Our robot club wants a small humanoid robot, driven by hobby servos, for contests and public demonstrations. Members will build, program and repair it themselves.

1. **Quantity and cost.** One robot, with no series to follow. It is a middle-priced project: we will pay for strength where it is needed, but not for series tooling.
2. **Size.** It travels upright in our case: at most 460 mm tall, and 280 mm wide with its arms hanging.
3. **Mass.** 1,950 g, ready to run.
4. **Legs.** It walks, turns on the spot, and squats with both soles flat until its shoulders are no more than 240 mm above the floor.
5. **Head.** It looks at least 80 degrees to either side.
6. **Arms.** Each hand reaches at least 190 mm from the shoulder and carries 100 g with the arm held out level, forwards or sideways. The hands push and steady things; they need not grasp.
7. **Floor.** Indoors, dry, hard and level, with seams up to 1 mm high. It must not scratch the floor.
8. **Power.** Its own rechargeable 6 V supply gives at least five minutes of brisk movement. We must be able to charge it in the robot, and take it out without undoing a screw.
9. **Control.** It plays stored movements, takes commands from our 40 MHz radio transmitter, and accepts new movements from a computer. It must sense that it is tilting. One switch must cut the power to every drive.
10. **Repair.** It will fall often. Any drive must be replaceable with hand tools and without soldering.

**Design reasoning**

## What the robot must hold up

Two cases size the drives: standing on one bent leg, and holding 100 g on a level arm. I work with 2.2 kg, or 21.6 N, because the servos alone come to more than half of the wanted mass.

Hobby servos are sold by stall torque. I allow a third of it as a lasting load, so that they don't overheat.

## Twenty-one axes

| Choice | Option | Result |
|---|---|---|
| Leg | five axes, no hip yaw | turns only by skidding its feet |
| | **six axes** | turns at the hip, ±40° |
| Hip and ankle | roll and pitch one above the other | ears sweep 19 mm, yoke 2 mm, next servo's half width 10 mm: 31 mm more at each place, so about 474 mm tall |
| | **roll and pitch axes cross** | 412 mm tall |
| Shoulder servo | outside the chest wall | 27 mm more a side, about 305 mm wide |
| | **case inside the chest** | 251 mm wide |

Each arm has shoulder pitch, shoulder roll, twist and elbow, and the neck has one axis. That makes 12 + 8 + 1 = 21.

The thigh is 72 mm and the shin 88 mm. With about 125° at the knee, the shoulders come down to 217 mm. The arm measures 69 + 21 + 124 = 214 mm from roll axis to hand tip.

## Four servos for four kinds of load

In the crouched step the thigh is nearly level, so the knee stands 72 mm ahead of the hip. The weight above the knee is about 19.3 N and acts, by estimate, 26 mm ahead of the hip. The knee's lever is thus 46 mm. The standing leg leans 21° sideways, and the knee's axis with it, so the load is 19.3 N × 0.046 m × cos 21° = 0.83 N m.

At the shoulder, the payload alone takes 0.98 N × 0.198 m = 0.19 N m. The arm brings that to about 0.34.

| Axis | Needed, N m | A third of stall, N m | Servo |
|---|---|---|---|
| Knee | 0.83 | 0.87 | strong, 2.6 N m |
| Hip roll | 0.49, estimate | 0.87 | strong |
| Hip pitch | 0.41, estimate | 0.43 | standard, 1.3 N m |
| Ankle pitch | 0.30, estimate | 0.43 | standard |
| Ankle roll | 0.15, estimate | 0.43 | standard |
| Hip yaw | 21.6 × sin 23° × 0.037 = 0.31, as the torso leans 23° | 0.43 | standard |
| Shoulder pitch | about 0.34 | 0.43 | standard |
| Shoulder roll | about 0.34 | 0.37 | slow mini, 1.1 N m |
| Elbow, twist | 0.11 from the payload, plus the forearm | 0.27 | mini, 0.8 N m |
| Neck | turning the head | 0.27 | mini |

A standard servo fails at the knee, and an ordinary mini at shoulder roll. Strong servos share the standard case, so the brackets don't change.

## Keeping bending out of the servo shafts

Fourteen joints are held on both sides. The horn drives one leg of a U-shaped bracket; the other leg turns on a 3 × 8 × 3 mm flanged bearing opposite.

Hip yaw can't have a second leg. On one foot, the body's weight tips it sideways with 21.6 N × 37 mm = 0.80 N m and, by estimate, forwards with 0.6 N m, about 1 N m together. A 25 × 32 × 4 mm bearing round the horn takes this, and the horn floats on the spline, which then gives torque only.

Shoulder pitch, twist and neck hang from one side. An acetal washer between case and horn supports them. Each is faced to its own gap, less 0.05 mm.

## Brackets that don't swallow the step

Folded aluminium suits a single robot: it needs no mould, and a bent part is soon cut again. Milled yokes would waste most of their block. Plastic ones would be far softer, and give in the legs eats directly into the lift of the foot.

The hip yoke's web is 22 mm wide and twisted by the roll servo. At 2.6 N m stall, 3T/(bt²) gives 89 MPa in 2 mm sheet and 158 MPa in 1.5 mm. The alloy yields in shear at about 110 MPa, so this yoke is 2 mm. Across two of the horn screws' holes only 17.2 mm of web is left, which makes 113 MPa if the yaw cap clamped there takes no share. That share must be worked out before release, or the web widened. Some other brackets are 2 mm for the sake of their threads.

| Pieces | Material | Process and what it asks |
|---|---|---|
| Chest, pelvis, yokes, servo holders, shins, soles, hands | aluminium 5052-H32, 1.2 to 2 mm | laser and bend; inside radius of one thickness, wide bends rolled |
| Yaw retainers and caps | aluminium 5052-H32, 2 and 2.5 mm | laser, left flat |
| Head base, yaw housings | aluminium 6061-T6 | milled; bearing seat and pilot in one set-up |
| Neck posts, yaw hubs, ear bushes | aluminium 6061-T6 | turned from bar |
| Dome | polycarbonate, 1 mm | drawn over a plug; skirt with draft |
| Hand pads | rubber | pressed in a two-plate mould |
| Sole pads; battery pad | rubber; foam | cut from 2 mm sheet |
| Thrust washers | acetal | turned, faced to fit |
| Controller, sensor board | FR4 | circuit boards |

## Servo power without a regulator

Five nickel-metal-hydride cells give the servos 6 V directly. Two lithium cells would be lighter, but 7.4 V needs a regulator for the whole servo current.

The stall currents add up to 4 × 3.2 + 10 × 2.2 + 7 × 1.4 = 44.6 A, and the controller's copper and transistors are sized for that. Cells and wiring should hold the real peak near 27 A, under the 30 A fuse; this is an estimate to be tested. A brisk movement takes about 10 A, so 1.6 Ah lasts 9.6 minutes at full capacity.

The pack stands on a shelf in front of the chest, held by two releasable ties. It lifts out past the guard, and it can be charged through the main plug behind the right shoulder.

## Leads that pass 18 moving joints

The controller stands upright on the back with 12 ports along each side; 22 are used. The three leads that run down each arm are tied to the board's edge and loop behind the shoulders. Leg leads run outside the thigh, round the knee and inside the shin, with slack at the joints. Elbow and ankle servos have extension leads with latched couplings.

A small level board carries the two-axis tilt sensor. The 40 MHz receiver is bought, as are servos, horns, bearings, pack, plugs and screws.

## Building and mending it

1. Centre the servos and clinch standoffs and nuts into the brackets.
2. Fit the shoulder servos in the chest, then the back plate and the pelvis with its yaw bearings.
3. Add the top plate, boards, neck and head, then guard and pack.
4. Hang the legs from the hip down, then the arms from the shoulder out.
5. Sweep each joint and store its zero.

Servo screws go into tapped sheet or, at the neck, into tapped posts, so no nut has to be held inside a limb. Every servo lead ends in a plug. Some leads are tied, and those ties are cut and renewed when a servo is changed.

## Check against the brief

| Need | Verdict |
|---|---|
| One robot, middle cost | not costed: parts and work must be priced first |
| 460 mm tall, 280 mm wide | met: 412 and 251 mm |
| 1,950 g | **missed**: about 2,210 g by estimate, 13% over |
| Walk and turn | to be tested |
| Shoulders at 240 mm in the squat | met: 217 mm |
| Head 80° each way | met: 90° |
| Reach 190 mm | met: 214 mm |
| 100 g on a level arm | to be tested; shoulder roll uses 0.34 of 0.37 N m |
| 1 mm seams | to be tested; of about 10 mm commanded lift, an estimated 1.5 to 4 mm is left |
| No scratches | met on its feet on a flat floor, where rubber treads hold the screw heads 0.4 mm up; to be tested on seams; **missed** in a fall, when bare metal can touch the floor |
| Five minutes | to be tested; 9.6 by capacity |
| Charging in place, removal without screws | met |
| Stored movements, radio, computer, tilt | provided; to be tested |
| One stop switch | met: it cuts the servo supply |
| Repair with hand tools | to be tested: no soldering, but a new shoulder pitch, twist or neck servo needs a thrust washer fitted to its own gap |
| Frequent falls | not shown: the shock on gears, horns and brackets must be worked out with the bumpers on, then tested |

The servos weigh 1,063 g. Leaving out the two hip yaw servos would save 114 g of that, and their bearings and housings some more. That still falls short of the 260 g excess, and the robot could then turn only by skidding. So I keep them, and before release the club must answer: may the robot weigh about 2,210 g, plus the bumpers below? Holding 1,950 g would take lighter servos throughout and a smaller robot round them.

Before release, rubber bumpers, which the model still lacks, must cover the metal that can reach the floor in a fall; tipping the robot over in its poses will show where. They add mass, so the loads on knee, hip pitch and shoulder roll, which have little to spare, must be worked out again. They also take up room, so the folded legs must be checked for clearance with them on.

I accept these weak spots:

- Knee and hip pitch work, by estimate, only 5% under their lasting load while a foot is up, so the robot shouldn't pause there. This one stays open until the levers are worked out from weighed parts; if the load proves higher, the step must be less crouched.
- There are no brakes: it sags when the power is cut.
- The joints have no seals, which restricts it to clean indoor floors.
- The knee's 135° is free only in a squat. Elsewhere the controller limits it by the angles of hip and ankle, and stops it before the heel meets the hip: at 98° with hip and ankle straight, and sooner with the thigh swung back or the toes down.

design.py (build123d, millimetres) builds the pieces and their assembly, and ends with product, the parts list, where each made piece names the folder of its shop programs. Its other words: bodies: what moves as one, the first standing still; joins: how the copies of a body hold; joints: a tree, each at 0 in the pose drawn; flexible: thin and springy; cables: drawn only; order: each copy with the way it comes from, and how far; show: about six seconds of the product at work; yearly: how many are made in a year; spec: the ratings, loads, sizes and flows of such a product; drives: what moves each axis; tools: tool points with their payload; balances: it walks, flies, swims or balances. Part 1 of 3:

FILE: design.py
"""In the torso's and the limbs' own frames +X is the robot's left, +Y its back and +Z up."""

import math
from collections import namedtuple

from build123d import *


# ---- Sheet and screws
THICK_SHEET = 2  # where a servo's stall torque would overstress thinner sheet, or where the sheet is tapped
SHEET, ARM_SHEET = 1.5, 1.2  # every fold has an inside radius of one thickness, except the wide bends of the chest guard and the shins
GAP = 0.6  # between a servo's case and the sheet beside it
TAB_GAP = 0.5  # from the middle to the tips of two tabs that face each other
M2, M2_CLEAR, M2_5, M3, M3_CLEAR = 2, 2.4, 2.5, 3, 3.4
PanHead = namedtuple("PanHead", "across high rim crown")
PAN_HEAD = {M2: PanHead(4, 1.6, 0.7, 2.4), M2_5: PanHead(5, 2.1, 0.9, 2.9), M3: PanHead(5.6, 2.4, 1.1, 3.2)}  # ISO 7045
SUNK_HEAD_D, SUNK_KEY = 4.5, 1.3  # ISO 10642 M2
CLINCH_D, CLINCH_SHANK, CLINCH_NUT_D, CLINCH_NUT_H = 4.2, 0.9, 6.3, 1.5  # M3 clinch nuts and standoffs take the same hole
CLINCH_EDGE = 6.5  # from a clinch standoff's axis to the sheet's edge; its maker asks for 6
PITCH = {M2: 0.4, M2_5: 0.45, M3: 0.5}
EDGE_BREAK = 0.3  # on turned pieces, and as the lead-in of bearing seats and the spigot

# ---- Servos. Origin: the output's axis at the underside of the ears; the long end lies at -X.
VOLTS = 6
Servo = namedtuple("Servo", "name length width up down nose ear_reach ear_thick hole_out hole_pitch hole stall amps speed grams lead")  # ratings on 6 V
STANDARD = Servo("Standard servo", 40, 20, 10, 27, 10, 7, 2.5, 4, 10, 4.2, 1.3, 2.2, 350, 57, 300)  # ear holes on 48 x 10
MINI = Servo("Mini servo", 32, 15, 9, 21, 8, 6, 2, 3, 7, 2.4, 0.8, 1.4, 400, 33, 300)  # ear holes on 38 x 7
STRONG = STANDARD._replace(name="Strong servo", stall=2.6, amps=3.2, speed=370, grams=65, lead=450)  # sold as 3.2 N m on 7.4 V; hip roll and knee carry the robot on one leg
SLOW_MINI = MINI._replace(name="Slow mini servo", stall=1.1, speed=290, grams=34)  # the mini's motor geared lower; shoulder roll holds the loaded arm out level
BUSH_D, BUSH_BORE, BUSH_FLANGE_D, BUSH_FLANGE_H, BUSH_SQUEEZE = 4.18, 2.55, 6, 0.6, 0.05  # a close fit in the 4.2 ear holes; it lands on the sheet once the ear is nipped
COLLAR_D, COLLAR_H = 13, 1.5
SPLINE_D, SPLINE_ROOT, SPLINE_TEETH, SPLINE_H = 6, 5.5, 25, 5  # 25T hobby servo spline; height above the case
LEAD_UP, LEAD_W = 4, 4.5  # the lead leaves the short end this far above the bottom
WINDOW_PLAY, NOTCH_W, NOTCH_DEPTH = 0.25, 3.2, 1.2  # the lead passes through the notch as the servo goes in
HORN_D, HORN_THICK, HORN_RISE, HORN_CIRCLE = 20, 3, 7, 15  # rise: from the case's top to the horn's face
HUB_D, HUB_H = 9, 2
HORN_SCREW_ROOM = 6.5  # a bracket's hole round the horn's centre screw
THRUST_PLAY = 0.05  # the horn seats on the spline; each washer is faced to the gap of its own servo and horn, less this
THRUST_BORE, THRUST_H = COLLAR_D + 0.2, HORN_RISE - HORN_THICK - THRUST_PLAY

# ---- Idler pivot opposite the horn: MF83ZZ flanged ball bearing on an M3 clinch standoff
BEARING_D, BEARING_W, FLANGE_D, FLANGE_W, INNER_RING_D = 8, 3, 9.2, 0.6, 4.4
BEARING_SEAT = BEARING_D + 0.02  # reamed, with room for retaining compound
FLANGE_PLAY = 0.3  # takes up the scatter of a yoke's two folds before the compound sets
STANDOFF_H = 3  # the standoff's flush head, which sinks into the sheet, is left out

# ---- Hip yaw: the leg hangs in a 6705ZZ ball bearing round the horn, and the servo's spline gives torque only
YAW_BORE, YAW_D, YAW_W = 25, 32, 4
YAW_INNER_D, YAW_OUTER_D = 27, 30  # the inner ring's outside and the outer ring's inside: a shoulder touches one ring only
YAW_PRESS, PILOT_PLAY = 0.01, 0.05  # both rings are pressed; the housing centres on the servo's collar and the hub on its horn
YAW_FLOAT = 0.3  # the horn has no centre screw and stands this far off the spline's end; so does the housing off the case
YAW_WALL, YAW_WEB, YAW_POST_D, YAW_LOBE_R, YAW_BLEND = 2, 1.5, 4.8, 3.5, 6
YAW_SCREWS = [(x, y) for x in (-14.5, 14.5) for y in (-12.5, 12.5)]  # along and across the servo
YAW_HUB_FLOOR, YAW_HUB_FLANGE, YAW_CAP = 1.5, 1, 2.5

# ---- Torso. Origin: midway between the shoulders, on their pitch axis.
CHEST_X, CHEST_FRONT, CHEST_BACK, CHEST_TOP, CHEST_BOTTOM = 56, -21, 50, 14, -27
SHELF_X, SHELF_Z, SHELF_FRONT, SHELF_LIP = 29, -25, -35, 8  # the pack stands on it between two lips
GUARD_FRONT, GUARD_R, GUARD_TOP, GUARD_BOTTOM = -42, 18, 13, -8
TAIL_ROOT, TAIL_END, TAIL_TOP, TAIL_BOTTOM = -18, 10, -12, -24  # the guard's tails pass under the shoulder servos' ears
SIDE_SCREW_Z, GUARD_SCREWS_Y, PELVIS_SCREW_Y = -18.5, (-8, 4), 28
BACK_SCREW_Y, BACK_SCREWS_Z, BACK_FLANGE_Y, BACK_BOTTOM = 42.5, (3, -17), 38.5, -44
RAIL_X, RAIL_W, LUG_SCREW_Z, STEADY_Y = 33, 13, 6, -4  # a screw in each rail steadies the inner end of the shoulder servo under it
DECK_FRONT, DECK_BACK, WING_X, WING_FRONT, WING_BACK, WING_IN = 6, 60, 54, 35, 74, 15
Grommet = namedtuple("Grommet", "hole bore flange panel grams")
DECK_GROMMET, GROMMET_LIP = Grommet(12, 8, 16, THICK_SHEET, 0.95), 2  # for the pack's wires
DECK_HOLE_X, DECK_HOLE_Y = 17, 25
PELVIS_FRONT, PELVIS_BACK, CHEEK_TOP, CHEEK_BACK = -13, 52, -12, 36
CELL_L, PACK_W, PACK_H, PACK_PAD = 28.5, 17.5, 34.5, 2  # three 2/3 A cells end to end, and under them two more
PACK_CAP_L, PACK_CAP_WALL = 13, 0.3  # shrunk over both ends of the upper row
TIE_X, TIE_W, TIE_THICK, TIE_SLOT, TIE_HEAD = 14, 3.6, 1, 5, (6, 7, 4.5)  # releasable; their heads lie under the shelf, and the pack lifts out past the guard

# ---- Head
NECK_Y, NECK_POST_D, NECK_POST_H, NECK_THREAD, NECK_PILOT = 14, 4, 36, 5, 6.5  # the neck's servo
DOME_L, DOME_W, DOME_WALL, DOME_AHEAD = 62, 46, 1, 11  # ahead: from the neck's axis to the dome's middle
SKIRT_H, SKIRT_FLARE = 4, 0.2  # the dome's straight foot, with 3 degrees of draft
HEAD_RIM, HEAD_FLOOR, SPIGOT_H, SPIGOT_WALL, SPIGOT_PLAY = 1.5, 2, 5, 3.5, 0.2
DOME_SEAT, DOME_SCREW_Z = HEAD_FLOOR + 0.2, HEAD_FLOOR + SPIGOT_H / 2  # the trimmed rim stands just clear of the floor

# ---- Boards and what rides on the back
BOARD_THICK = 1.6
CONTROLLER_W, CONTROLLER_H, CONTROLLER_TOP, CONTROLLER_POST = 114, 72, 28, 30
CONTROLLER_HOLES = [(side * x, z) for side in (-1, 1) for x, z in ((17, 4), (36, -38))]  # in the torso's X and Z
PORTS, PORT_PITCH, PORT_X, PORT_Z, PIN = 12, 2.54, 40, 4, 0.64  # each side: 3-row right-angle header, 2.54 pitch, inboard of an arm that swings back
HEADER_BACK, HEADER_OUT, HEADER_TAIL, PLUG_L, PIN_GRIP = 1.5, 6, 3, 14, 0.04
SENSOR_W, SENSOR_D, SENSOR_X, SENSOR_Y, SENSOR_POST = 44, 40, -37, 55, 12
SENSOR_HOLES = [(x, y) for x in (-50, -19) for y in (39, 70)]  # in the torso's X and Y
RECEIVER_SIZE, RECEIVER_AT = (20, 32, 13), (46, 62)
FUSE_SIZE, FUSE_AT = (16, 12, 12), (-4, 53)
POWER_PLUG_SIZE = 9, 32, 6
MAIN_PLUG = (-80, 54, 17), (1, 3, 0.5)  # its middle and the way that it points; the pack is charged through it
PACK_PLUG = (-6, -18, -42), (1, 0, 0)  # under the shelf, in reach from the front
SUPPLY_X, SUPPLY_Z, SUPPLY_PITCH, SUPPLY_HOLE = -46, -25, 7.2, 3  # the controller's two solder holes for the pack
SOCKET_X, SOCKET_PITCH, SOCKET_DEPTH, SOCKET_W, SOCKET_H = 26, 2, 6.3, 9.9, 4.8  # JST PH, four poles; depth: from its pins to its mouth
SOCKET_WALL, SOCKET_ROOM, SENSOR_PLUG_L = 0.6, 4.8, 6.8

# ---- Arms
SHOULDER_REACH = 27  # from the pitch horn to the roll axis
UPPER_ARM = 69  # from the roll axis to the twist horn
ELBOW_REACH = 21  # from the twist horn to the elbow
FOREARM_W, FOREARM_END = 18, 32  # end: from the elbow to the inside of the end plate
HAND_W, HAND_SPAN, HAND_END, HAND_CHEEK, HAND_SCREW_IN, HAND_SCREW_Y = 16, 22, 96, 16, 7, 5
BAND_START, BAND_W, BAND_THICK = 74, 20, 1.5
PAD_D, PAD_THICK, PAD_EDGE, PAD_TENON, HAND_TIP = 32, 24, 8, 20, 124

# ---- Legs
HIP_X, HIP_YAW_Y, HIP_DROP = 37, 10, 127
HIP_REACH = 43.5  # from the top of the hip yoke to the crossing of roll and pitch
THIGH, SHIN, ANKLE = 72, 88, 30
YOKE_R, KNEE_R = 11, 14
TAB_REACH, TAB_MARGIN = 9, 1  # an ear tab ends this far past the servo's middle, and this far beyond the ear
KNEE_FLANGE, KNEE_FLANGE_X, KNEE_SCREWS = 42, (-18.5, 1), [(x, y) for x in (-15, -3) for y in (-5, 5)]
SHIN_ROLL, SHIN_SHELL_TOP, SHIN_SHELL_BOTTOM = 18, 8, 53  # the ankle block swings 7 clear of the shell's lower edge, room for the leads
SOLE_W, SOLE_TOE, SOLE_HEEL, SOLE_RIM, SOLE_CORNER, SOLE_PAD, SOLE_TREAD = 64, -52, 60, 8, 8, 2, 10
FOOT_SCREWS = [(x, y) for x in (-6, 6) for y in (-4, 45)]

# ---- What holds and joins the leads
CLIP_BASE, CLIP_L, CLIP_H, CLIP_WALL = 9, 5, 7.5, 1  # self-adhesive
LEAD_TIE_X, LEAD_TIE_Z, LEAD_TIE_HOLE, LEAD_TIE_W, LEAD_TIE_ROOM = 51, -16, 3, 2.5, 4  # each arm's three leads are tied to the controller's edge
COUPLING_SIZE = 28, 9, 3.6  # a servo's plug latched in the socket of an extension lead

LEAN, SHOULDER_HEIGHT, HEAD_TURN = 23, 217, 18
ARM_POSE = {-1: (67, 13, -109, 13), 1: (58, 14, -36, 50)}  # pitch, roll, twist, elbow
HIP_POSE = {-1: (11, 18, 121), 1: (30, 12, 110)}  # yaw, roll, pitch; knees and ankles follow from the flat soles
HALF_OPEN = 45, 70  # hip pitch and knee of a leg that is out of the squat
RANGES = {"neck pan": (-90, 90), "shoulder pitch": (-90, 90), "shoulder roll": (-10, 150), "arm twist": (-120, 60), "elbow": (0, 120),
          "hip yaw": (-40, 40), "hip roll": (-15, 45), "hip pitch": (-30, 125), "knee": (0, 135), "ankle pitch": (-40, 70), "ankle roll": (-30, 30)}
# The controller keeps the heel off the hip: with hip and ankle straight the knee stops at 98, with both bent 30 at 111, and from 80 and 45 on it has its whole range.


def horn_face(servo):
    return servo.up + HORN_RISE


def idler_face(holder, sheet):
    """The inner face of a yoke's bearing leg, from the inner face of the servo's holder."""
    return holder + STANDOFF_H + BEARING_W - FLANGE_W - FLANGE_PLAY - sheet


def ear_holes(servo):
    return [(x, y * servo.hole_pitch / 2) for x in (servo.nose + servo.hole_out, servo.nose - servo.length - servo.hole_out) for y in (-1, 1)]


def ear_tabs(servo):
    """From and to, along the servo, of the tabs under the near and the far ear."""
    near, far, reach = servo.nose, servo.nose - servo.length, servo.ear_reach + TAB_MARGIN
    return (near + GAP, near + reach), (far - reach, far - GAP)


def horn_holes(u=0, v=0):
    half = HORN_CIRCLE / 2 * math.sqrt(0.5)
    return [(u + a * half, v + b * half) for a in (-1, 1) for b in (-1, 1)]


# ---- Worked out from the sizes above
LEG_HALF = (horn_face(STANDARD) + idler_face(STANDARD.down + GAP, THICK_SHEET)) / 2  # half the room in a thigh yoke
PITCH_EARS = LEG_HALF - horn_face(STANDARD)  # from the leg's middle to a pitch servo's ears
LEG_HOLDER = STANDARD.down + GAP - PITCH_EARS  # and to its holder
SERVO_SIDE = STANDARD.width / 2 + GAP
ROLL_EARS = STANDARD.width / 2 + 1 + STANDARD.down  # the roll servo stands 1 behind the pitch servo
ROLL_HORN, ROLL_IDLER = ROLL_EARS + horn_face(STANDARD), -idler_face(SERVO_SIDE, THICK_SHEET)
HIP_AHEAD = (ROLL_HORN + ROLL_IDLER) / 2  # the yaw axis stands in the middle of the hip yoke
YAW_FOOT, YAW_FACE = STANDARD.ear_thick + SHEET, horn_face(STANDARD) + YAW_FLOAT + YAW_HUB_FLOOR  # from the yaw servo's ears to the two ends of the housing
YAW_HEIGHT, YAW_POST_H = YAW_FACE - YAW_FOOT, STANDARD.up + YAW_FLOAT - YAW_FOOT
YAW_EARS = HIP_REACH + YAW_CAP + YAW_FACE  # above the hip's crossing
PELVIS_TOP = -HIP_DROP + YAW_EARS - STANDARD.ear_thick
BUSH_L = STANDARD.ear_thick - BUSH_SQUEEZE
FOOT_REACH = ANKLE - SOLE_PAD - SHEET
SHOULDER_IDLER, ELBOW_IDLER = idler_face(MINI.down + GAP, THICK_SHEET), idler_face(MINI.down + GAP, SHEET)
SHOULDER_LEG = horn_face(MINI) - HORN_THICK - THICK_SHEET  # the roll horn lies outside its yoke
SHOULDER_EARS, ELBOW_EARS = (SHOULDER_IDLER - SHOULDER_LEG) / 2, (ELBOW_IDLER - horn_face(MINI)) / 2
FOREARM_BACK = ELBOW_EARS - MINI.down - GAP - ARM_SHEET
HAND_X, HAND_ROOT = FOREARM_BACK + HAND_SPAN / 2, FOREARM_END + THICK_SHEET + ARM_SHEET
NECK_EARS = CHEST_TOP + NECK_POST_H
CONTROLLER_Z = CONTROLLER_TOP - CONTROLLER_H / 2
SHIN_FRONT = -KNEE_R - SHIN_ROLL
PACK_Y, PACK_Z, PACK_TOP = CHEST_FRONT - PACK_PAD - PACK_W / 2, SHELF_Z + PACK_H / 2, SHELF_Z + PACK_H
PACK_LEAD_Z = (SHELF_Z + SHELF_LIP + PACK_TOP - PACK_W) / 2  # between the shelf's lip and the upper cells
Clip = namedtuple("Clip", "link at out along")  # as on the left side: the way that the face looks, and the way that the leads run
CLIPS = {"upper arm": Clip("upper arm", (MINI.width / 2 + GAP + SHEET, 3, -10), (1, 0, 0), (0, 0, 1)),
         "thigh": Clip("thigh", (LEG_HALF + THICK_SHEET, -2, -20), (1, 0, 0), (0, 0, 1)),
         "pelvis": Clip("torso", (CHEST_X - SHEET, 40, -54), (1, 0, 0), (0, 0, 1)),
         "back": Clip("torso", (40, CHEST_BACK, -26), (0, 1, 0), (1, 0, 0)),
         "supply": Clip("torso", (-44, CHEST_BACK, -8), (0, 1, 0), (0, 0, 1))}
COUPLINGS = {"elbow": Clip("upper arm", (MINI.width / 2 + GAP + SHEET, 8, -38), (1, 0, 0), (0, 0, 1)),
             "ankle roll": Clip("shin", (0, SHIN_FRONT, -29), (0, 1, 0), (0, 0, 1)),
             "ankle pitch": Clip("shin", (0, SHIN_FRONT + COUPLING_SIZE[2], -29), (0, 1, 0), (0, 0, 1))}


# ---- Sheet metal features. "X" walls are drawn in (y, z), "Y" walls in (x, z), "Z" walls in (x, y).
NORMAL = {"X": (1, 0, 0), "Y": (0, 1, 0), "Z": (0, 0, 1)}


def sheet_plane(axis, level):
    return {"X": Plane.YZ.offset(level), "Y": Plane.XZ.offset(-level), "Z": Plane.XY.offset(level)}[axis]


def box_corners(u0, u1, v0, v1, radius=0):
    return [(u0, v0, radius), (u1, v0, radius), (u1, v1, radius), (u0, v1, radius)]


def wall(axis, level, thick, corners, discs=(), mode=Mode.ADD):
    """A flat wall from level to level + thick, through corners (u, v) or (u, v, radius), with round ends (u, v, radius)."""
    with BuildSketch(sheet_plane(axis, level)) as shape:
        Polygon(*[corner[:2] for corner in corners], align=None)
        for u, v, *radius in corners:
            if any(radius):
                fillet(shape.vertices().sort_by_distance((u, v, 0))[0], radius[0])
        for u, v, radius in discs:
            with Locations((u, v)):
                Circle(radius)
    extrude(shape.sketch, thick, dir=NORMAL[axis], mode=mode)


def fold(axis, span, corner, ways, thick, radius=None):
    """A quarter bend along axis. Its outer faces would meet at corner, and its two walls run off along ways."""
    inside = radius or thick
    outside = inside + thick
    with BuildSketch(sheet_plane(axis, min(span))) as section:
        with Locations((corner[0] + ways[0] * outside, corner[1] + ways[1] * outside)):
            Circle(outside)
            Circle(inside, mode=Mode.SUBTRACT)
        with Locations(corner):
            Rectangle(2 * outside, 2 * outside, mode=Mode.INTERSECT)
    extrude(section.sketch, max(span) - min(span), dir=NORMAL[axis])


def holes(axis, level, thick, diameter, centres):
    with BuildSketch(sheet_plane(axis, level)) as circles:
        with Locations(*centres):
            Circle(diameter / 2)
    extrude(circles.sketch, thick, dir=NORMAL[axis], mode=Mode.SUBTRACT)


def horn_seat(axis, level, thick, u=0, v=0):
    """Mates with a 20 mm disc horn: four M2 on a 15 mm circle, and room for its centre screw."""
    holes(axis, level, thick, M2_CLEAR, horn_holes(u, v))
    holes(axis, level, thick, HORN_SCREW_ROOM, [(u, v)])


def bearing_seat(axis, level, thick, u=0, v=0):
    """Takes the MF83ZZ from the side at level."""
    holes(axis, level, thick, BEARING_SEAT, [(u, v)])
    with Locations(Location(sheet_plane(axis, level)) * Pos(u, v)):
        Cone(BEARING_SEAT / 2 + EDGE_BREAK, BEARING_SEAT / 2 - EDGE_BREAK, 2 * EDGE_BREAK, align=(Align.CENTER, Align.CENTER, Align.MIN), mode=Mode.SUBTRACT)


def servo_window(axis, level, thick, servo, hole, place):
    """The window for a servo's case with a notch for its lead, and the ear holes; place turns the servo's (x, y) into the wall's."""
    near, far, side, lead = servo.nose + WINDOW_PLAY, servo.nose - servo.length - WINDOW_PLAY, servo.width / 2 + WINDOW_PLAY, NOTCH_W / 2
    notch = [(near, -lead), (near + NOTCH_DEPTH, -lead), (near + NOTCH_DEPTH, lead), (near, lead)]
    wall(axis, level, thick, [place(x, y) for x, y in [(far, -side), (near, -side), *notch, (near, side), (far, side)]], mode=Mode.SUBTRACT)
    holes(axis, level, thick, hole, [place(x, y) for x, y in ear_holes(servo)])


def yoke(horn_leg, idler_leg, reach, radius, sheet):
    """A U about the Z axis: legs outside horn_leg and idler_leg, the web's outer face at x = reach, a bearing seat in the lower leg."""
    root = reach - 2 * sheet
    for level in (horn_leg, idler_leg - sheet):
        wall("Z", level, sheet, box_corners(0, root, -radius, radius), discs=[(0, 0, radius)])
    wall("X", reach - sheet, sheet, box_corners(-radius, radius, idler_leg + sheet, horn_leg - sheet))
    fold("Y", (-radius, radius), (reach, horn_leg + sheet), (-1, -1), sheet)
    fold("Y", (-radius, radius), (reach, idler_leg - sheet), (-1, 1), sheet)
    bearing_seat("Z", idler_leg - sheet, sheet)


def mirrored(part):
    with BuildPart() as other:
        add(part)
        mirror(about=Plane.YZ, mode=Mode.REPLACE)
    return other.part


# ---- Torso
def make_chest_frame():
    t, x, y = SHEET, CHEST_X, CHEST_FRONT
    low, shelf, lip = SHELF_Z + t, SHELF_X - t, (SHELF_FRONT, y - 3 * t)
    with BuildPart() as frame:
        wall("Y", y, t, box_corners(-x + 2 * t, x - 2 * t, low, CHEST_TOP))
        fold("X", (-shelf, shelf), (y + t, SHELF_Z - t), (-1, 1), t)
        wall("Z", SHELF_Z - t, t, box_corners(-shelf, shelf, SHELF_FRONT, y - t))
        for side, level in ((-1, -SHELF_X - t), (1, SHELF_X)):
            fold("Y", lip, (side * (SHELF_X + t), SHELF_Z - t), (-side, 1), t)
            wall("X", level, t, [(lip[0], low), (lip[0], SHELF_Z + SHELF_LIP, 2), (lip[1], SHELF_Z + SHELF_LIP, 2), (lip[1], low)])
        for side, level in ((-1, -x), (1, x - t)):
            fold("Z", (low, CHEST_TOP), (side * x, y), (-side, 1), t)
            wall("X", level, t, [(y + 2 * t, CHEST_TOP), (y + 2 * t, CHEST_BOTTOM, 3), (CHEST_BACK, CHEST_BOTTOM, 3), (CHEST_BACK, CHEST_TOP, 3)])
            servo_window("X", level, t, STANDARD, M2_5, lambda u, v: (-u, v))
            holes("X", level, t, M3_CLEAR, [(at, SIDE_SCREW_Z) for at in (*GUARD_SCREWS_Y, PELVIS_SCREW_Y)])
            holes("X", level, t, M2_CLEAR, [(BACK_SCREW_Y, z) for z in BACK_SCREWS_Z])
            holes("Y", y, t, M2_CLEAR, [(side * RAIL_X, LUG_SCREW_Z)])
            wall("Y", y, t, box_corners(side * TIE_X - TIE_SLOT / 2, side * TIE_X + TIE_SLOT / 2, PACK_TOP - 0.2, PACK_TOP + 1.8), mode=Mode.SUBTRACT)  # slot for a tie
    return frame.part


def make_chest_guard():
    t, flat, start = ARM_SHEET, CHEST_X - GUARD_R, GUARD_FRONT + GUARD_R
    with BuildPart() as guard:
        wall("Y", GUARD_FRONT - t, t, box_corners(-flat, flat, GUARD_BOTTOM, GUARD_TOP))
        for side, level in ((-1, -CHEST_X - t), (1, CHEST_X)):
            fold("Z", (GUARD_BOTTOM, GUARD_TOP), (side * (CHEST_X + t), GUARD_FRONT - t), (-side, 1), t, GUARD_R)
            wall("X", level, t, [(start, TAIL_BOTTOM, 8), (TAIL_END, TAIL_BOTTOM, 4), (TAIL_END, TAIL_TOP, 4), (TAIL_ROOT, TAIL_TOP, 2), (TAIL_ROOT, GUARD_TOP, 2), (start, GUARD_TOP)])
            holes("X", level, t, M3_CLEAR, [(y, SIDE_SCREW_Z) for y in GUARD_SCREWS_Y])
    return guard.part


def make_back_plate():
    """Closes the chest and carries the controller's standoffs"""
    t, x, top = THICK_SHEET, CHEST_X - SHEET, CHEST_TOP - THICK_SHEET
    edge, shoulder, flange = x - 2 * t, top - 2 * t, (BACK_SCREWS_Z[1] - 5, BACK_SCREWS_Z[0] + 5)
    with BuildPart() as plate:
        wall("Y", CHEST_BACK - t, t, [(-edge, shoulder), (-edge, BACK_BOTTOM, 10), (edge, BACK_BOTTOM, 10), (edge, shoulder)])
        for side, level in ((-1, -x), (1, x - t)):
            tab = sorted(side * (RAIL_X + way * RAIL_W / 2) for way in (-1, 1))
            fold("Z", flange, (side * x, CHEST_BACK), (-side, -1), t)
            wall("X", level, t, [(CHEST_BACK - 2 * t, flange[0]), (BACK_FLANGE_Y, flange[0], 2), (BACK_FLANGE_Y, flange[1], 2), (CHEST_BACK - 2 * t, flange[1])])
            holes("X", level, t, M2, [(BACK_SCREW_Y, z) for z in BACK_SCREWS_Z])
            fold("X", tab, (CHEST_BACK, top), (-1, -1), t)
            wall("Z", top - t, t, [(tab[0], CHEST_BACK - 2 * t), (tab[0], BACK_FLANGE_Y, 2), (tab[1], BACK_FLANGE_Y, 2), (tab[1], CHEST_BACK - 2 * t)])
            holes("Z", top - t, t, M2, [(side * RAIL_X, BACK_SCREW_Y)])
        holes("Y", CHEST_BACK - t, t, M3_CLEAR, CONTROLLER_HOLES)
        wall("Y", CHEST_BACK - t, t, box_corners(-28, 28, -36, -3, 6), mode=Mode.SUBTRACT)  # way for the leads
    return plate.part


def neck_post_centres():
    return [(y, NECK_Y - x) for x, y in ear_holes(MINI)]


def make_top_plate():
    t, level, front = THICK_SHEET, CHEST_TOP - THICK_SHEET, CHEST_FRONT + SHEET
    inner, outer = RAIL_X - RAIL_W / 2, RAIL_X + RAIL_W / 2
    half = [(8, -1, 3), (8, DECK_FRONT, 3), (inner, DECK_FRONT, 3), (inner, front + 2 * t), (outer, front + 2 * t), (outer, WING_FRONT, 3),
            (WING_X, WING_FRONT, 3), (WING_X, WING_BACK, 3), (WING_IN, WING_BACK, 3), (WING_IN, DECK_BACK, 3)]
    with BuildPart() as plate:
        wall("Z", level, t, half + [(-x, *rest) for x, *rest in reversed(half)])
        for side in (-1, 1):
            fold("X", (side * inner, side * outer), (front, CHEST_TOP), (1, -1), t)
            wall("Y", front, t, [(side * inner, level - t), (side * inner, LUG_SCREW_Z - 4, 2), (side * outer, LUG_SCREW_Z - 4, 2), (side * outer, level - t)])
            holes("Y", front, t, M2, [(side * RAIL_X, LUG_SCREW_Z)])
            holes("Z", level, t, M2_CLEAR, [(side * RAIL_X, BACK_SCREW_Y)])
            holes("Z", level, t, M2, [(side * RAIL_X, STEADY_Y)])
            holes("Z", level, t, DECK_GROMMET.hole, [(side * DECK_HOLE_X, DECK_HOLE_Y)])
        holes("Z", level, t, M2_CLEAR, neck_post_centres() + SENSOR_HOLES)
    return plate.part


def make_pelvis():
    """Carries the two yaw servos and their bearing housings; its cheeks rise into the chest"""
    t, x, floor = SHEET, CHEST_X - SHEET, PELVIS_TOP - SHEET
    root = PELVIS_TOP + t
    with BuildPart() as pelvis:
        wall("Z", floor, t, box_corners(-x + 2 * t, x - 2 * t, PELVIS_FRONT, PELVIS_BACK))
        for side, level in ((-1, -x), (1, x - t)):
            fold("Y", (PELVIS_FRONT, PELVIS_BACK), (side * x, floor), (-side, 1), t)
            wall("X", level, t, [(PELVIS_FRONT, root), (PELVIS_BACK, root), (PELVIS_BACK, root + 8, 4), (CHEEK_BACK, CHEST_BOTTOM - 2, 4),
                                 (CHEEK_BACK, CHEEK_TOP, 3), (PELVIS_FRONT, CHEEK_TOP, 3)])
            holes("X", level, t, CLINCH_D, [(y, SIDE_SCREW_Z) for y in (*GUARD_SCREWS_Y, PELVIS_SCREW_Y)])
            holes("X", level, t, 24, [(14, (root + CHEST_BOTTOM) / 2)])
            servo_window("Z", floor, t, STANDARD, M2_5, lambda u, v: (side * HIP_X + v, HIP_YAW_Y - u))
            holes("Z", floor, t, M2, [(side * HIP_X + v, HIP_YAW_Y - u) for u, v in YAW_SCREWS])
        wall("Z", floor, t, box_corners(-15, 15, PELVIS_FRONT + 10, PELVIS_BACK - 10, 6), mode=Mode.SUBTRACT)
    return pelvis.part


def make_battery_pad():
    """Foam between the pack and the chest"""
    with BuildPart() as pad:
        wall("Z", 0, PACK_PAD, box_corners(-28, 28, -15, 15, 2))
    return pad.part


# ---- Head
def make_neck_post():
    with BuildPart() as post:
        Cylinder(NECK_POST_D / 2, NECK_POST_H, align=(Align.CENTER, Align.CENTER, Align.MIN))
        chamfer(post.edges().filter_by(GeomType.CIRCLE), EDGE_BREAK)
        for d, depth in ((M2 - PITCH[M2], NECK_PILOT), (M2, NECK_THREAD)):
            for level in (0, NECK_POST_H - depth):
                holes("Z", level, depth, d, [(0, 0)])
    return post.part


def dome_screw_planes(inset=0, flare=0):
    """At the back and the two sides of the dome, inset from its oval or out on its skirt, and facing outward."""
    a, b = DOME_W / 2 - inset + flare, DOME_L / 2 - inset + flare * DOME_L / DOME_W
    return [Plane((x * a, y * b, DOME_SCREW_Z), z_dir=(x, y, 0)) for x, y in ((-1, 0), (1, 0), (0, 1))]


def make_head_base():
    a, b, inset = DOME_W / 2, DOME_L / 2, DOME_WALL + SPIGOT_PLAY
    with BuildPart() as base:
        with BuildSketch():
            Ellipse(a + HEAD_RIM, b + HEAD_RIM)
        extrude(amount=HEAD_FLOOR)
        with BuildSketch(Plane.XY.offset(HEAD_FLOOR)):
            Ellipse(a - inset, b - inset)
            Ellipse(a - inset - SPIGOT_WALL, b - inset - SPIGOT_WALL, mode=Mode.SUBTRACT)
        extrude(amount=SPIGOT_H)
        chamfer(base.faces().sort_by(Axis.Z)[-1].outer_wire().edges(), EDGE_BREAK)
        horn_seat("Z", 0, HEAD_FLOOR, 0, DOME_AHEAD)
        with BuildSketch(*dome_screw_planes()):
            Circle(M2 / 2)
        extrude(amount=-inset - SPIGOT_WALL - 1, mode=Mode.SUBTRACT)
    return base.part


def dome_body(inset, foot=0):
    """A round dome on a skirt that reaches down to z = foot, stretched to the oval; inset from the dome's outside."""
    a, b, under = DOME_W / 2 - inset, DOME_L / 2 - inset, foot - 1
    with BuildPart() as body:
        with BuildSketch(Plane.XZ):
            with BuildLine():
                Polyline((0, SKIRT_H + a), (0, under), (a + SKIRT_FLARE * (1 - under / SKIRT_H), under), (a, SKIRT_H))
                CenterArc((0, SKIRT_H), a, 0, 90)
            make_face()
        revolve(axis=Axis.Z)
        scale(by=(1, b / a, 1), about=(0, 0, 0))
        split(bisect_by=Plane.XY.offset(foot))
    return body.part


def make_dome():
    with BuildPart() as dome:
        add(dome_body(0))
        add(dome_body(DOME_WALL), mode=Mode.SUBTRACT)
        with BuildSketch(*[Plane(plane.origin - Vector(0, 0, DOME_SEAT), z_dir=plane.z_dir) for plane in dome_screw_planes(flare=SKIRT_FLARE)]):
            Circle(M2_CLEAR / 2)
        extrude(amount=-2, mode=Mode.SUBTRACT)
    return dome.part


# ---- Arms
def make_shoulder_yoke():
    t = THICK_SHEET
    with BuildPart() as bracket:
        yoke(SHOULDER_LEG, -SHOULDER_IDLER, SHOULDER_REACH, HORN_D / 2, t)
        holes("Z", SHOULDER_LEG, t, HUB_D + 0.2, [(0, 0)])
        wall("Z", SHOULDER_LEG, t, box_corners(-HORN_D, 0, -SPLINE_D / 2 - 0.2, SPLINE_D / 2 + 0.2), mode=Mode.SUBTRACT)  # the spline slides in here
        holes("Z", SHOULDER_LEG, t, M2, horn_holes())
        horn_seat("X", SHOULDER_REACH - t, t, 0, -SHOULDER_EARS)
    return bracket.part


def upper_arm_half():
    """The side plate at +X, with tapped tabs for the roll servo's ears (facing front) and the twist servo's (facing the elbow)."""
    t, x = SHEET, MINI.width / 2 + GAP
    front, back = -SHOULDER_EARS, -SHOULDER_EARS + MINI.down + GAP
    foot = horn_face(MINI) - UPPER_ARM
    (_, top), (waist, _) = ear_tabs(MINI)
    wall("X", x, t, [(front + 2 * t, top), (back - t, top, 4), (back - t, -20, 20), (-waist, -38, 10), (-waist, foot + 2 * t), (-top, foot + 2 * t),
                     (-top, -40, 4), (front + 2 * t, waist - 2, 1)])
    for low, high in ear_tabs(MINI):
        fold("Z", (low, high), (x + t, front), (-1, 1), t)
        wall("Y", front, t, [(x - t, low), (TAB_GAP, low, 1), (TAB_GAP, high, 1), (x - t, high)])
        fold("Y", (-low, -high), (x + t, foot), (-1, 1), t)
        wall("Z", foot, t, [(x - t, -low), (TAB_GAP, -low, 1), (TAB_GAP, -high, 1), (x - t, -high)])
    holes("Y", front, t, M2, [(y, u) for u, y in ear_holes(MINI) if y > 0])
    holes("Z", foot, t, M2, [(y, -u) for u, y in ear_holes(MINI) if y > 0])


def make_upper_arm_frame():
    t, x, back = SHEET, MINI.width / 2 + GAP, MINI.down + GAP - SHOULDER_EARS
    with BuildPart() as frame:
        upper_arm_half()
        fold("Z", (-8, 8), (x + t, back + t), (-1, -1), t)
        wall("Y", back, t, box_corners(0, x - t, -8, 8))
        wall("Y", back, t, [(0, -8), (-8, -8, 5), (-8, 8, 5), (0, 8)])
        holes("Y", back, t, CLINCH_D, [(0, 0)])
    return frame.part


def make_upper_arm_side():
    with BuildPart() as side:
        upper_arm_half()
        mirror(about=Plane.YZ, mode=Mode.REPLACE)
    return side.part


def make_elbow_yoke():
    t = SHEET
    with BuildPart() as bracket:
        yoke(horn_face(MINI), -ELBOW_IDLER, ELBOW_REACH, HORN_D / 2, t)
        horn_seat("Z", horn_face(MINI), t)
        horn_seat("X", ELBOW_REACH - t, t, 0, -ELBOW_EARS)
    return bracket.part


def hand_screw_centres():
    return [(HAND_X + side * (HAND_SPAN / 2 - HAND_SCREW_IN), y) for side in (-1, 1) for y in (-HAND_SCREW_Y, HAND_SCREW_Y)]


def make_forearm_frame():
    """The plate under the elbow servo's ears, and the end that carries the hand; both are tapped, as a spanner has no room between them."""
    t, half, end = THICK_SHEET, FOREARM_W / 2, -FOREARM_END - THICK_SHEET
    root, wide, top, tip = end + 2 * t, MINI.width / 2 + 3, ear_tabs(MINI)[0][1], FOREARM_BACK + 2.5 * ARM_SHEET
    with BuildPart() as frame:
        wall("X", ELBOW_EARS - t, t, [(-half, root), (half, root), (wide, root + 4), (wide, top, 6), (-wide, top, 6), (-wide, root + 4)])
        servo_window("X", ELBOW_EARS - t, t, MINI, M2, lambda u, v: (v, u))
        fold("Y", (-half, half), (ELBOW_EARS, end), (-1, 1), t)
        wall("Z", end, t, [(ELBOW_EARS - 2 * t, -half), (tip, -half, 1), (tip, half, 1), (ELBOW_EARS - 2 * t, half)])
        holes("Z", end, t, M2, hand_screw_centres())
    return frame.part


def make_forearm_strap():
    """Carries the elbow's idler; its foot is clamped between the forearm's end and the hand."""
    t, half, root, tip = ARM_SHEET, FOREARM_W / 2, -HAND_ROOT + 2 * ARM_SHEET, ELBOW_EARS - 2 * ARM_SHEET
    with BuildPart() as strap:
        wall("X", FOREARM_BACK, t, box_corners(-half, half, root, 0), discs=[(0, 0, half)])
        holes("X", FOREARM_BACK, t, CLINCH_D, [(0, 0)])
        fold("Y", (-half, half), (FOREARM_BACK, -HAND_ROOT), (1, 1), t)
        wall("Z", -HAND_ROOT, t, [(FOREARM_BACK + 2 * t, -half), (tip, -half, 1), (tip, half, 1), (FOREARM_BACK + 2 * t, half)])
        holes("Z", -HAND_ROOT, t, M2_CLEAR, hand_screw_centres())
    return strap.part


def make_hand_bar():
    """Two of them, face to face, make a hand. Origin: the middle of the forearm's end."""
    t, x, half = ARM_SHEET, -HAND_SPAN / 2, HAND_W / 2
    length, cheek = HAND_END - HAND_ROOT, (-4 - HAND_CHEEK, -4)
    with BuildPart() as bar:
        wall("X", x, t, [(-half, -2 * t), (-half, -length, 2), (half, -length, 2), (half, -2 * t)])
        fold("Y", (-half, half), (x, 0), (1, -1), t)
        wall("Z", -t, t, [(x + 2 * t, -half), (-TAB_GAP, -half, 1), (-TAB_GAP, half, 1), (x + 2 * t, half)])
        holes("Z", -t, t, M2_CLEAR, [(x + HAND_SCREW_IN, y) for y in (-HAND_SCREW_Y, HAND_SCREW_Y)])
        fold("Z", cheek, (x, -half - 2 * t), (1, 1), t)
        wall("Y", -half - 2 * t, t, [(x + 2 * t, cheek[0]), (-x, cheek[0], 2), (-x, cheek[1], 2), (x + 2 * t, cheek[1])])
    return bar.part


def make_hand_pad():
    """Origin: the middle of the round pad; its tenon points to +Z, between the hand bars."""
    shoulder = HAND_TIP - PAD_D / 2 - HAND_END
    with BuildPart() as pad:
        with BuildSketch(Plane.YZ):
            Circle(PAD_D / 2)
        extrude(amount=PAD_THICK / 2, both=True)
        fillet(pad.edges().filter_by(GeomType.CIRCLE), PAD_EDGE)
        split(bisect_by=Plane.XY.offset(shoulder), keep=Keep.BOTTOM)
        with BuildSketch(Plane.XY.offset(shoulder - 4)):
            RectangleRounded(HAND_SPAN - 2 * ARM_SHEET, HAND_W, 1.5)
        extrude(amount=PAD_TENON + 4)
    return pad.part


# ---- Legs
def yaw_outline():
    """A ring's outside, with a lobe round each screw."""
    with BuildSketch() as outline:
        Circle(YAW_D / 2 + YAW_WALL)
        with Locations(*YAW_SCREWS):
            Circle(YAW_LOBE_R)
        fillet([corner for corner in outline.vertices() if abs(corner.Y) > 1 and abs(Vector(corner).length - YAW_D / 2 - YAW_WALL) < 0.01], YAW_BLEND)
    return outline.sketch


def make_yaw_housing():
    """Stands on four posts astride the servo's case, under the pelvis; takes the 6705ZZ"""
    with BuildPart() as housing:
        extrude(Plane.XY.offset(YAW_POST_H) * yaw_outline(), YAW_HEIGHT - YAW_POST_H)
        with Locations(*YAW_SCREWS):
            Cylinder(YAW_POST_D / 2, YAW_POST_H, align=(Align.CENTER, Align.CENTER, Align.MIN))
        holes("Z", YAW_POST_H, YAW_WEB, COLLAR_D + PILOT_PLAY, [(0, 0)])
        holes("Z", YAW_POST_H + YAW_WEB, YAW_HEIGHT, YAW_OUTER_D, [(0, 0)])
        holes("Z", YAW_HEIGHT - YAW_W, YAW_W, YAW_D - YAW_PRESS, [(0, 0)])
        chamfer(housing.faces().sort_by(Axis.Z)[-1].inner_wires()[0].edges(), EDGE_BREAK)
        holes("Z", 0, YAW_HEIGHT, M2_CLEAR, YAW_SCREWS)
    return housing.part


def make_yaw_retainer():
    """Shuts the outer ring in; its screws are sunk, as the hip yoke swings close under it"""
    with BuildPart() as retainer:
        extrude(yaw_outline(), THICK_SHEET)
        holes("Z", 0, THICK_SHEET, YAW_OUTER_D, [(0, 0)])
        with Locations(*[(x, y, THICK_SHEET) for x, y in YAW_SCREWS]):
            CounterSinkHole(M2_CLEAR / 2, SUNK_HEAD_D / 2, counter_sink_angle=90)
    return retainer.part


def make_yaw_hub():
    """A cup over the horn, with the inner ring's seat outside. Origin: its closed end"""
    seat, pocket, top, edge = (YAW_BORE + YAW_PRESS) / 2, (HORN_D + PILOT_PLAY) / 2, -YAW_W - YAW_HUB_FLANGE, EDGE_BREAK
    with BuildPart() as hub:
        with BuildSketch(Plane.XZ):
            Polygon((0, 0), (seat - edge, 0), (seat, -edge), (seat, -YAW_W), (YAW_INNER_D / 2, -YAW_W), (YAW_INNER_D / 2, top), (pocket + edge, top),
                    (pocket, top + edge), (pocket, -YAW_HUB_FLOOR), (0, -YAW_HUB_FLOOR), align=None)
        revolve(axis=Axis.Z)
        horn_seat("Z", -YAW_HUB_FLOOR, YAW_HUB_FLOOR)
    return hub.part


def make_yaw_cap():
    """Between hub and hip yoke: the horn's screws clamp the inner ring with it"""
    with BuildPart() as cap:
        Cylinder(YAW_INNER_D / 2, YAW_CAP, align=(Align.CENTER, Align.CENTER, Align.MIN))
        horn_seat("Z", 0, YAW_CAP)
    return cap.part


def make_hip_yoke():
    t = THICK_SHEET
    with BuildPart() as bracket:
        yoke(ROLL_HORN, ROLL_IDLER, HIP_REACH, YOKE_R, t)
        horn_seat("Z", ROLL_HORN, t)
        horn_seat("X", HIP_REACH - t, t, 0, HIP_AHEAD)
    return bracket.part


def make_foot_yoke():
    t = THICK_SHEET
    with BuildPart() as bracket:
        yoke(ROLL_HORN, ROLL_IDLER, FOOT_REACH, YOKE_R, t)
        horn_seat("Z", ROLL_HORN, t)
        holes("X", FOOT_REACH - t, t, M2, FOOT_SCREWS)
    return bracket.part


def make_thigh_yoke():
    t, reach = THICK_SHEET, THIGH - KNEE_FLANGE
    with BuildPart() as bracket:
        yoke(LEG_HALF, -LEG_HALF, reach, YOKE_R, t)
        horn_seat("Z", LEG_HALF, t)
        holes("X", reach - t, t, M2_CLEAR, [(y, x) for x, y in KNEE_SCREWS])
    return bracket.part


def pitch_ear_tabs(side, t):
    """Two tapped tabs under the ears of a leg's pitch servo, folded from the wall in front of it (side -1) or behind it (1)."""
    for low, high in ear_tabs(STANDARD):
        fold("Z", (-low, -high), (PITCH_EARS, side * (SERVO_SIDE + t)), (-1, -side), t)
        wall("X", PITCH_EARS - t, t, [(side * (SERVO_SIDE - t), -low), (-side * TAB_REACH, -low, 2), (-side * TAB_REACH, -high, 2), (side * (SERVO_SIDE - t), -high)])
    holes("X", PITCH_EARS - t, t, M2_5, [(y, -x) for x, y in ear_holes(STANDARD)])


def make_left_cross_frame():
    """Holds a pitch and a roll servo so that their axes cross at the origin, at hip and ankle alike"""
    t, x, y = THICK_SHEET, -LEG_HOLDER - THICK_SHEET, -SERVO_SIDE - THICK_SHEET
    (near, low), (high, far) = ear_tabs(STANDARD)
    bottom, top, knee = -low, -high, -STANDARD.width / 2 - GAP
    span = (-near, -far)
    with BuildPart() as frame:
        wall("Y", y, t, [(x + 2 * t, span[0]), (-6, bottom), (PITCH_EARS - 2 * t, bottom), (PITCH_EARS - 2 * t, top), (-6, top), (x + 2 * t, span[1])],
             discs=[(0, 0, CLINCH_EDGE)])
        holes("Y", y, t, CLINCH_D, [(0, 0)])
        pitch_ear_tabs(-1, t)
        fold("Z", span, (x, y), (1, 1), t)
        wall("X", x, t, box_corners(y + 2 * t, ROLL_EARS - 2 * t, *span))
        holes("X", x, t, CLINCH_D, [(0, 0)])
        holes("X", x, t, 10, [(21, sum(span) / 2)])
        fold("Z", span, (x, ROLL_EARS), (1, -1), t)
        wall("Y", ROLL_EARS - t, t, [(x + 2 * t, span[0]), (-TAB_REACH - 3, bottom), (TAB_REACH, bottom, 2), (TAB_REACH, span[0], 1), (knee, span[0]),
                                     (knee, span[1]), (TAB_REACH, span[1], 1), (TAB_REACH, top, 2), (-TAB_REACH - 3, top), (x + 2 * t, span[1])])
        holes("Y", ROLL_EARS - t, t, M2_5, [(v, -u) for u, v in ear_holes(STANDARD)])
    return frame.part


def make_right_cross_frame():
    return mirrored(make_left_cross_frame())


def make_left_knee_holder():
    """Carries the knee servo, whose broad face stays bare in front. Origin: the knee."""
    t, x, y = THICK_SHEET, -LEG_HOLDER - THICK_SHEET, SERVO_SIDE + THICK_SHEET
    (_, low), _ = ear_tabs(STANDARD)
    top, strap = KNEE_FLANGE - 2 * t, (-YOKE_R, 28)
    with BuildPart() as holder:
        wall("Y", SERVO_SIDE, t, [(x + 2 * t, strap[0]), (-6, -low), (PITCH_EARS - 2 * t, -low), (PITCH_EARS - 2 * t, top), (x + 2 * t, top)])
        pitch_ear_tabs(1, t)
        fold("Z", strap, (x, y), (1, -1), t)
        wall("X", x, t, [(y - 2 * t, strap[0]), (-10, strap[0], 9), (-10, strap[1], 3), (y - 2 * t, strap[1])])
        holes("X", x, t, CLINCH_D, [(0, 0)])
        fold("X", KNEE_FLANGE_X, (y, KNEE_FLANGE), (-1, -1), t)
        wall("Z", KNEE_FLANGE - t, t, [(KNEE_FLANGE_X[0], y - 2 * t), (KNEE_FLANGE_X[0], -10, 2), (KNEE_FLANGE_X[1], -10, 2), (KNEE_FLANGE_X[1], y - 2 * t)])
        holes("Z", KNEE_FLANGE - t, t, M2, KNEE_SCREWS)
    return holder.part


def make_right_knee_holder():
    return mirrored(make_left_knee_holder())


def make_left_shin():
    """Two cheeks from knee to ankle, joined by a shell that is rolled round the front. Origin: the knee."""
    t, shell, front = SHEET, (-SHIN_SHELL_BOTTOM, -SHIN_SHELL_TOP), SHIN_FRONT - SHEET
    inner, outer = -idler_face(LEG_HOLDER, t) - t, LEG_HALF + t
    with BuildPart() as shin:
        wall("Y", front, t, box_corners(inner + t + SHIN_ROLL, outer - t - SHIN_ROLL, *shell))
        for side, face, level in ((-1, inner, inner), (1, outer, LEG_HALF)):
            fold("Z", shell, (face, front), (-side, 1), t, SHIN_ROLL)
            wall("X", level, t, [(-KNEE_R, shell[1]), (-KNEE_R, shell[0]), (-YOKE_R, shell[0] - 3, 3), (-YOKE_R, -SHIN), (YOKE_R, -SHIN), (YOKE_R, -30, 30), (KNEE_R - 1, 0),
                                 (1 - KNEE_R, 0), (1 - KNEE_R, shell[1] + 1)], discs=[(0, 0, KNEE_R - 1), (0, -SHIN, YOKE_R)])
        for z in (0, -SHIN):
            horn_seat("X", LEG_HALF, t, 0, z)
            bearing_seat("X", inner, t, 0, z)
    return shin.part


def make_right_shin():
    return mirrored(make_left_shin())


def sole_corners(half):
    return [(-half, SOLE_TOE, SOLE_CORNER), (half, SOLE_TOE, SOLE_CORNER), (half, SOLE_HEEL, SOLE_CORNER), (-half, SOLE_HEEL, SOLE_CORNER)]


def make_sole():
    t, x, rim = SHEET, SOLE_W / 2, (SOLE_TOE + SOLE_CORNER, SOLE_HEEL - SOLE_CORNER)
    with BuildPart() as sole:
        wall("Z", 0, t, sole_corners(x - 2 * t))
        for side, level in ((-1, -x), (1, x - t)):
            fold("Y", rim, (side * x, 0), (-side, 1), t)
            wall("X", level, t, [(rim[0], 2 * t), (rim[0], SOLE_RIM, 3), (rim[1], SOLE_RIM, 3), (rim[1], 2 * t)])
        holes("Z", 0, t, M2_CLEAR, FOOT_SCREWS)
    return sole.part


def make_sole_pad():
    """A tread round the sole's edge; the screws' heads lie in its window"""
    half = SOLE_W / 2 - 2 * SHEET
    with BuildPart() as pad:
        wall("Z", 0, SOLE_PAD, sole_corners(half))
        wall("Z", 0, SOLE_PAD, box_corners(SOLE_TREAD - half, half - SOLE_TREAD, SOLE_TOE + SOLE_TREAD, SOLE_HEEL - SOLE_TREAD, 4), mode=Mode.SUBTRACT)
    return pad.part


def make_thrust_washer():
    """Fills the room between a servo's case and its horn at shoulder pitch, arm twist and neck, which hang from one side."""
    with BuildPart() as washer:
        with BuildSketch():
            Circle(HORN_D / 2)
            Circle(THRUST_BORE / 2, mode=Mode.SUBTRACT)
        extrude(amount=THRUST_H)
        chamfer(washer.edges().filter_by(GeomType.CIRCLE).group_by(SortBy.RADIUS)[-1], EDGE_BREAK)
    return washer.part


def make_ear_bush():
    """Centres a standard servo's ear on its screw, and keeps the screw's load off the plastic. Origin: the underside of its flange"""
    with BuildPart() as bush:
        with BuildSketch(Plane.XZ):
            Polygon((BUSH_BORE / 2, BUSH_FLANGE_H), (BUSH_FLANGE_D / 2, BUSH_FLANGE_H), (BUSH_FLANGE_D / 2, 0), (BUSH_D / 2, 0), (BUSH_D / 2, EDGE_BREAK - BUSH_L),
                    (BUSH_D / 2 - EDGE_BREAK, -BUSH_L), (BUSH_BORE / 2, -BUSH_L), align=None)
        revolve(axis=Axis.Z)
    return bush.part


# ---- Boards, bare
def controller_holes():
    """Its parts face the back, so the board's x runs to the robot's right."""
    return [(-x, z - CONTROLLER_Z) for x, z in CONTROLLER_HOLES]


def lead_tie_holes():
    return [(side * LEAD_TIE_X, LEAD_TIE_Z - CONTROLLER_Z) for side in (-1, 1)]


def sensor_holes():
    return [(x - SENSOR_X, y - SENSOR_Y) for x, y in SENSOR_HOLES]


def header_pins():
    """Port by port: signal, +6 V and ground, in the header's own x and y."""
    return [[(-row * PORT_PITCH, (port - (PORTS - 1) / 2) * PORT_PITCH) for row in (2, 1, 0)] for port in range(PORTS)]


def socket_pins():
    return [(pole - 1.5) * SOCKET_PITCH for pole in range(4)]

def make_controller_board():
    with BuildPart() as board:
        with BuildSketch():
            Rectangle(CONTROLLER_W, CONTROLLER_H)
        extrude(amount=BOARD_THICK)
        holes("Z", 0, BOARD_THICK, 3.2, controller_holes())
        holes("Z", 0, BOARD_THICK, LEAD_TIE_HOLE, lead_tie_holes())
        holes("Z", 0, BOARD_THICK, 1, [(side * (PORT_X + x), PORT_Z - CONTROLLER_Z + y) for side in (-1, 1) for port in header_pins() for x, y in port])
        holes("Z", 0, BOARD_THICK, SUPPLY_HOLE, [(-SUPPLY_X, SUPPLY_Z - CONTROLLER_Z - pole * SUPPLY_PITCH) for pole in (0, 1)])
        holes("Z", 0, BOARD_THICK, 0.75, [(pin - SOCKET_X, CONTROLLER_H / 2 - SOCKET_DEPTH) for pin in socket_pins()])
    return board.part


def make_sensor_board():
    with BuildPart() as board:
        with BuildSketch():
            Rectangle(SENSOR_W, SENSOR_D)
        extrude(amount=BOARD_THICK)
        holes("Z", 0, BOARD_THICK, 2.2, sensor_holes())
        holes("Z", 0, BOARD_THICK, 0.75, [(SENSOR_W / 2 - SOCKET_DEPTH, pin) for pin in socket_pins()])
    return board.part


# ---- Bought parts
def make_servo_case(servo):
    middle, half = servo.nose - servo.length / 2, servo.width / 2
    with BuildPart() as case:
        with BuildSketch(Plane.XY.offset(-servo.down)):
            with Locations((middle, 0)):
                RectangleRounded(servo.length, servo.width, 1)
        extrude(amount=servo.down + servo.up)
        for level in (-3, 6 - servo.down):  # seams between lid, middle and floor
            with BuildSketch(Plane.XY.offset(level)):
                with Locations((middle, 0)):
                    Rectangle(servo.length, servo.width)
                    Rectangle(servo.length - 0.7, servo.width - 0.7, mode=Mode.SUBTRACT)
            extrude(amount=0.3, mode=Mode.SUBTRACT)
        ears = servo.length / 2 + servo.ear_reach
        wall("Z", 0, servo.ear_thick, box_corners(middle - ears, middle + ears, 1 - half, half - 1, 1.5))
        holes("Z", 0, servo.ear_thick, servo.hole, ear_holes(servo))
        with BuildSketch(Plane.XY.offset(servo.up)):
            Circle(COLLAR_D / 2)
        extrude(amount=COLLAR_H)
        holes("Z", servo.up - 0.5, COLLAR_H + 0.5, SPLINE_D + 0.1, [(0, 0)])
        with BuildSketch(Plane.XY.offset(-servo.down)):  # the heads of the case's four screws, each in its well
            with Locations((middle, 0)), GridLocations(servo.length - 5, servo.width - 5, 2, 2):
                Circle(1.7)
                Circle(1.4, mode=Mode.SUBTRACT)
                Rectangle(1.6, 0.4)
                Rectangle(0.4, 1.6)
        extrude(amount=0.8, mode=Mode.SUBTRACT)
        with Locations((servo.nose, 0, LEAD_UP - servo.down)):
            Box(3, LEAD_W, 2, mode=Mode.SUBTRACT)  # where the lead comes out
    return case.part


def spline_section():
    step = math.pi / SPLINE_TEETH
    with BuildSketch() as section:
        Polygon(*[((SPLINE_ROOT if k % 2 else SPLINE_D) / 2 * math.cos(k * step), (SPLINE_ROOT if k % 2 else SPLINE_D) / 2 * math.sin(k * step))
                  for k in range(2 * SPLINE_TEETH)], align=None)
    return section.sketch


def make_servo_output():
    """Origin: the top of the case. The same in both sizes of servo."""
    foot = HORN_RISE - HORN_THICK - HUB_H
    with BuildPart() as output:
        with BuildSketch(Plane.XY.offset(-0.5)):
            Circle(SPLINE_D / 2)
        extrude(amount=foot + 0.5)
        extrude(Plane.XY.offset(foot) * spline_section(), SPLINE_H - foot)
        holes("Z", 0, SPLINE_H, M3, [(0, 0)])
    return output.part


def make_horn(hole):
    """Origin: the top of the servo's case."""
    disc = HORN_RISE - HORN_THICK
    with BuildPart() as horn:
        with BuildSketch(Plane.XY.offset(disc)):
            Circle(HORN_D / 2)
        extrude(amount=HORN_THICK)
        chamfer(horn.edges().filter_by(GeomType.CIRCLE).sort_by(Axis.Z)[-1], EDGE_BREAK)
        with BuildSketch(Plane.XY.offset(disc)):
            Circle(HUB_D / 2)
        extrude(amount=-HUB_H)
        extrude(spline_section(), SPLINE_H, mode=Mode.SUBTRACT)
        holes("Z", 0, HORN_RISE, 3.2, [(0, 0)])
        holes("Z", disc, HORN_THICK, hole, horn_holes())
    return horn.part


def make_screw(d, length):
    head = PAN_HEAD[d]
    with BuildPart() as screw:
        with BuildSketch(Plane.XZ):
            Polygon((0, -length), (0.38 * d, -length), (d / 2, 0.12 * d - length), (d / 2, 0), (head.across / 2, 0), (head.across / 2, head.rim),
                    (head.crown / 2, head.high), (0, head.high), align=None)
        revolve(axis=Axis.Z)
        with BuildSketch(Plane.XY.offset(head.high)):
            Rectangle(0.9 * d, 0.25 * d)
            Rectangle(0.25 * d, 0.9 * d)
        extrude(amount=-head.high / 2, mode=Mode.SUBTRACT)
    return screw.part


def make_sunk_screw(d, length):
    with BuildPart() as screw:
        with BuildSketch(Plane.XZ):
            Polygon((0, -length), (0.4 * d, -length), (d / 2, 0.1 * d - length), (d / 2, (d - SUNK_HEAD_D) / 2), (SUNK_HEAD_D / 2, 0), (0, 0), align=None)
        revolve(axis=Axis.Z)
        with BuildSketch():
            RegularPolygon(SUNK_KEY / 2, 6, major_radius=False)
        extrude(amount=-0.9, mode=Mode.SUBTRACT)
    return screw.part


def make_tube(outside, bore, length):
    with BuildPart() as tube:
        with BuildSketch():
            Circle(outside / 2)
            Circle(bore / 2, mode=Mode.SUBTRACT)
        extrude(amount=length)
    return tube.part


def make_bearing_outer_ring():
    with BuildPart() as ring:
        add(make_tube(BEARING_D, INNER_RING_D + 0.1, BEARING_W))
        with Locations((0, 0, BEARING_W - FLANGE_W)):
            add(make_tube(FLANGE_D, BEARING_D, FLANGE_W))
        for level in (0, BEARING_W - 0.2):  # the shields lie below the rings' faces
            holes("Z", level, 0.2, BEARING_D - 1.4, [(0, 0)])
    return ring.part


def make_yaw_ring(outside, bore, shields=0):
    """A ring of the 6705ZZ; the outer one carries the shields, which reach in to that diameter."""
    with BuildPart() as ring:
        add(make_tube(outside, bore, YAW_W))
        chamfer(ring.edges().filter_by(GeomType.CIRCLE), 0.2)
        if shields:
            with Locations((0, 0, 0.3)):
                add(make_tube(bore, shields, YAW_W - 0.6))
    return ring.part


def make_hexagon_standoff(d, across_flats, length, depth):
    with BuildPart() as standoff:
        Cylinder(0.59 * across_flats, length, align=(Align.CENTER, Align.CENTER, Align.MIN))
        chamfer(standoff.edges().filter_by(GeomType.CIRCLE), 0.08 * across_flats)
        with BuildSketch():
            RegularPolygon(across_flats / 2, 6, major_radius=False, rotation=30)
        extrude(amount=length, mode=Mode.INTERSECT)
        for level in (0, length - depth):
            holes("Z", level, depth, d, [(0, 0)])
    return standoff.part


def make_clinch_nut():
    with BuildPart() as nut:
        add(make_tube(CLINCH_NUT_D, M3, CLINCH_NUT_H))
        with Locations((0, 0, -CLINCH_SHANK)):
            add(make_tube(CLINCH_D, M3, CLINCH_SHANK))
    return nut.part


def make_grommet(size):
    """The panel lies under z = 0."""
    with BuildPart() as grommet:
        with Locations((0, 0, GROMMET_LIP / 2), (0, 0, -size.panel - GROMMET_LIP / 2)):
            Cylinder(size.flange / 2, GROMMET_LIP)
        fillet(grommet.edges().filter_by(GeomType.CIRCLE), 0.4 * GROMMET_LIP)
        with Locations((0, 0, -size.panel / 2)):
            Cylinder(size.hole / 2, size.panel)
        holes("Z", -size.panel - GROMMET_LIP, size.panel + 2 * GROMMET_LIP, size.bore, [(0, 0)])
        fillet(grommet.edges().filter_by(GeomType.CIRCLE).filter_by(lambda edge: abs(edge.radius - size.bore / 2) < 0.01), 0.2 * GROMMET_LIP)
    return grommet.part
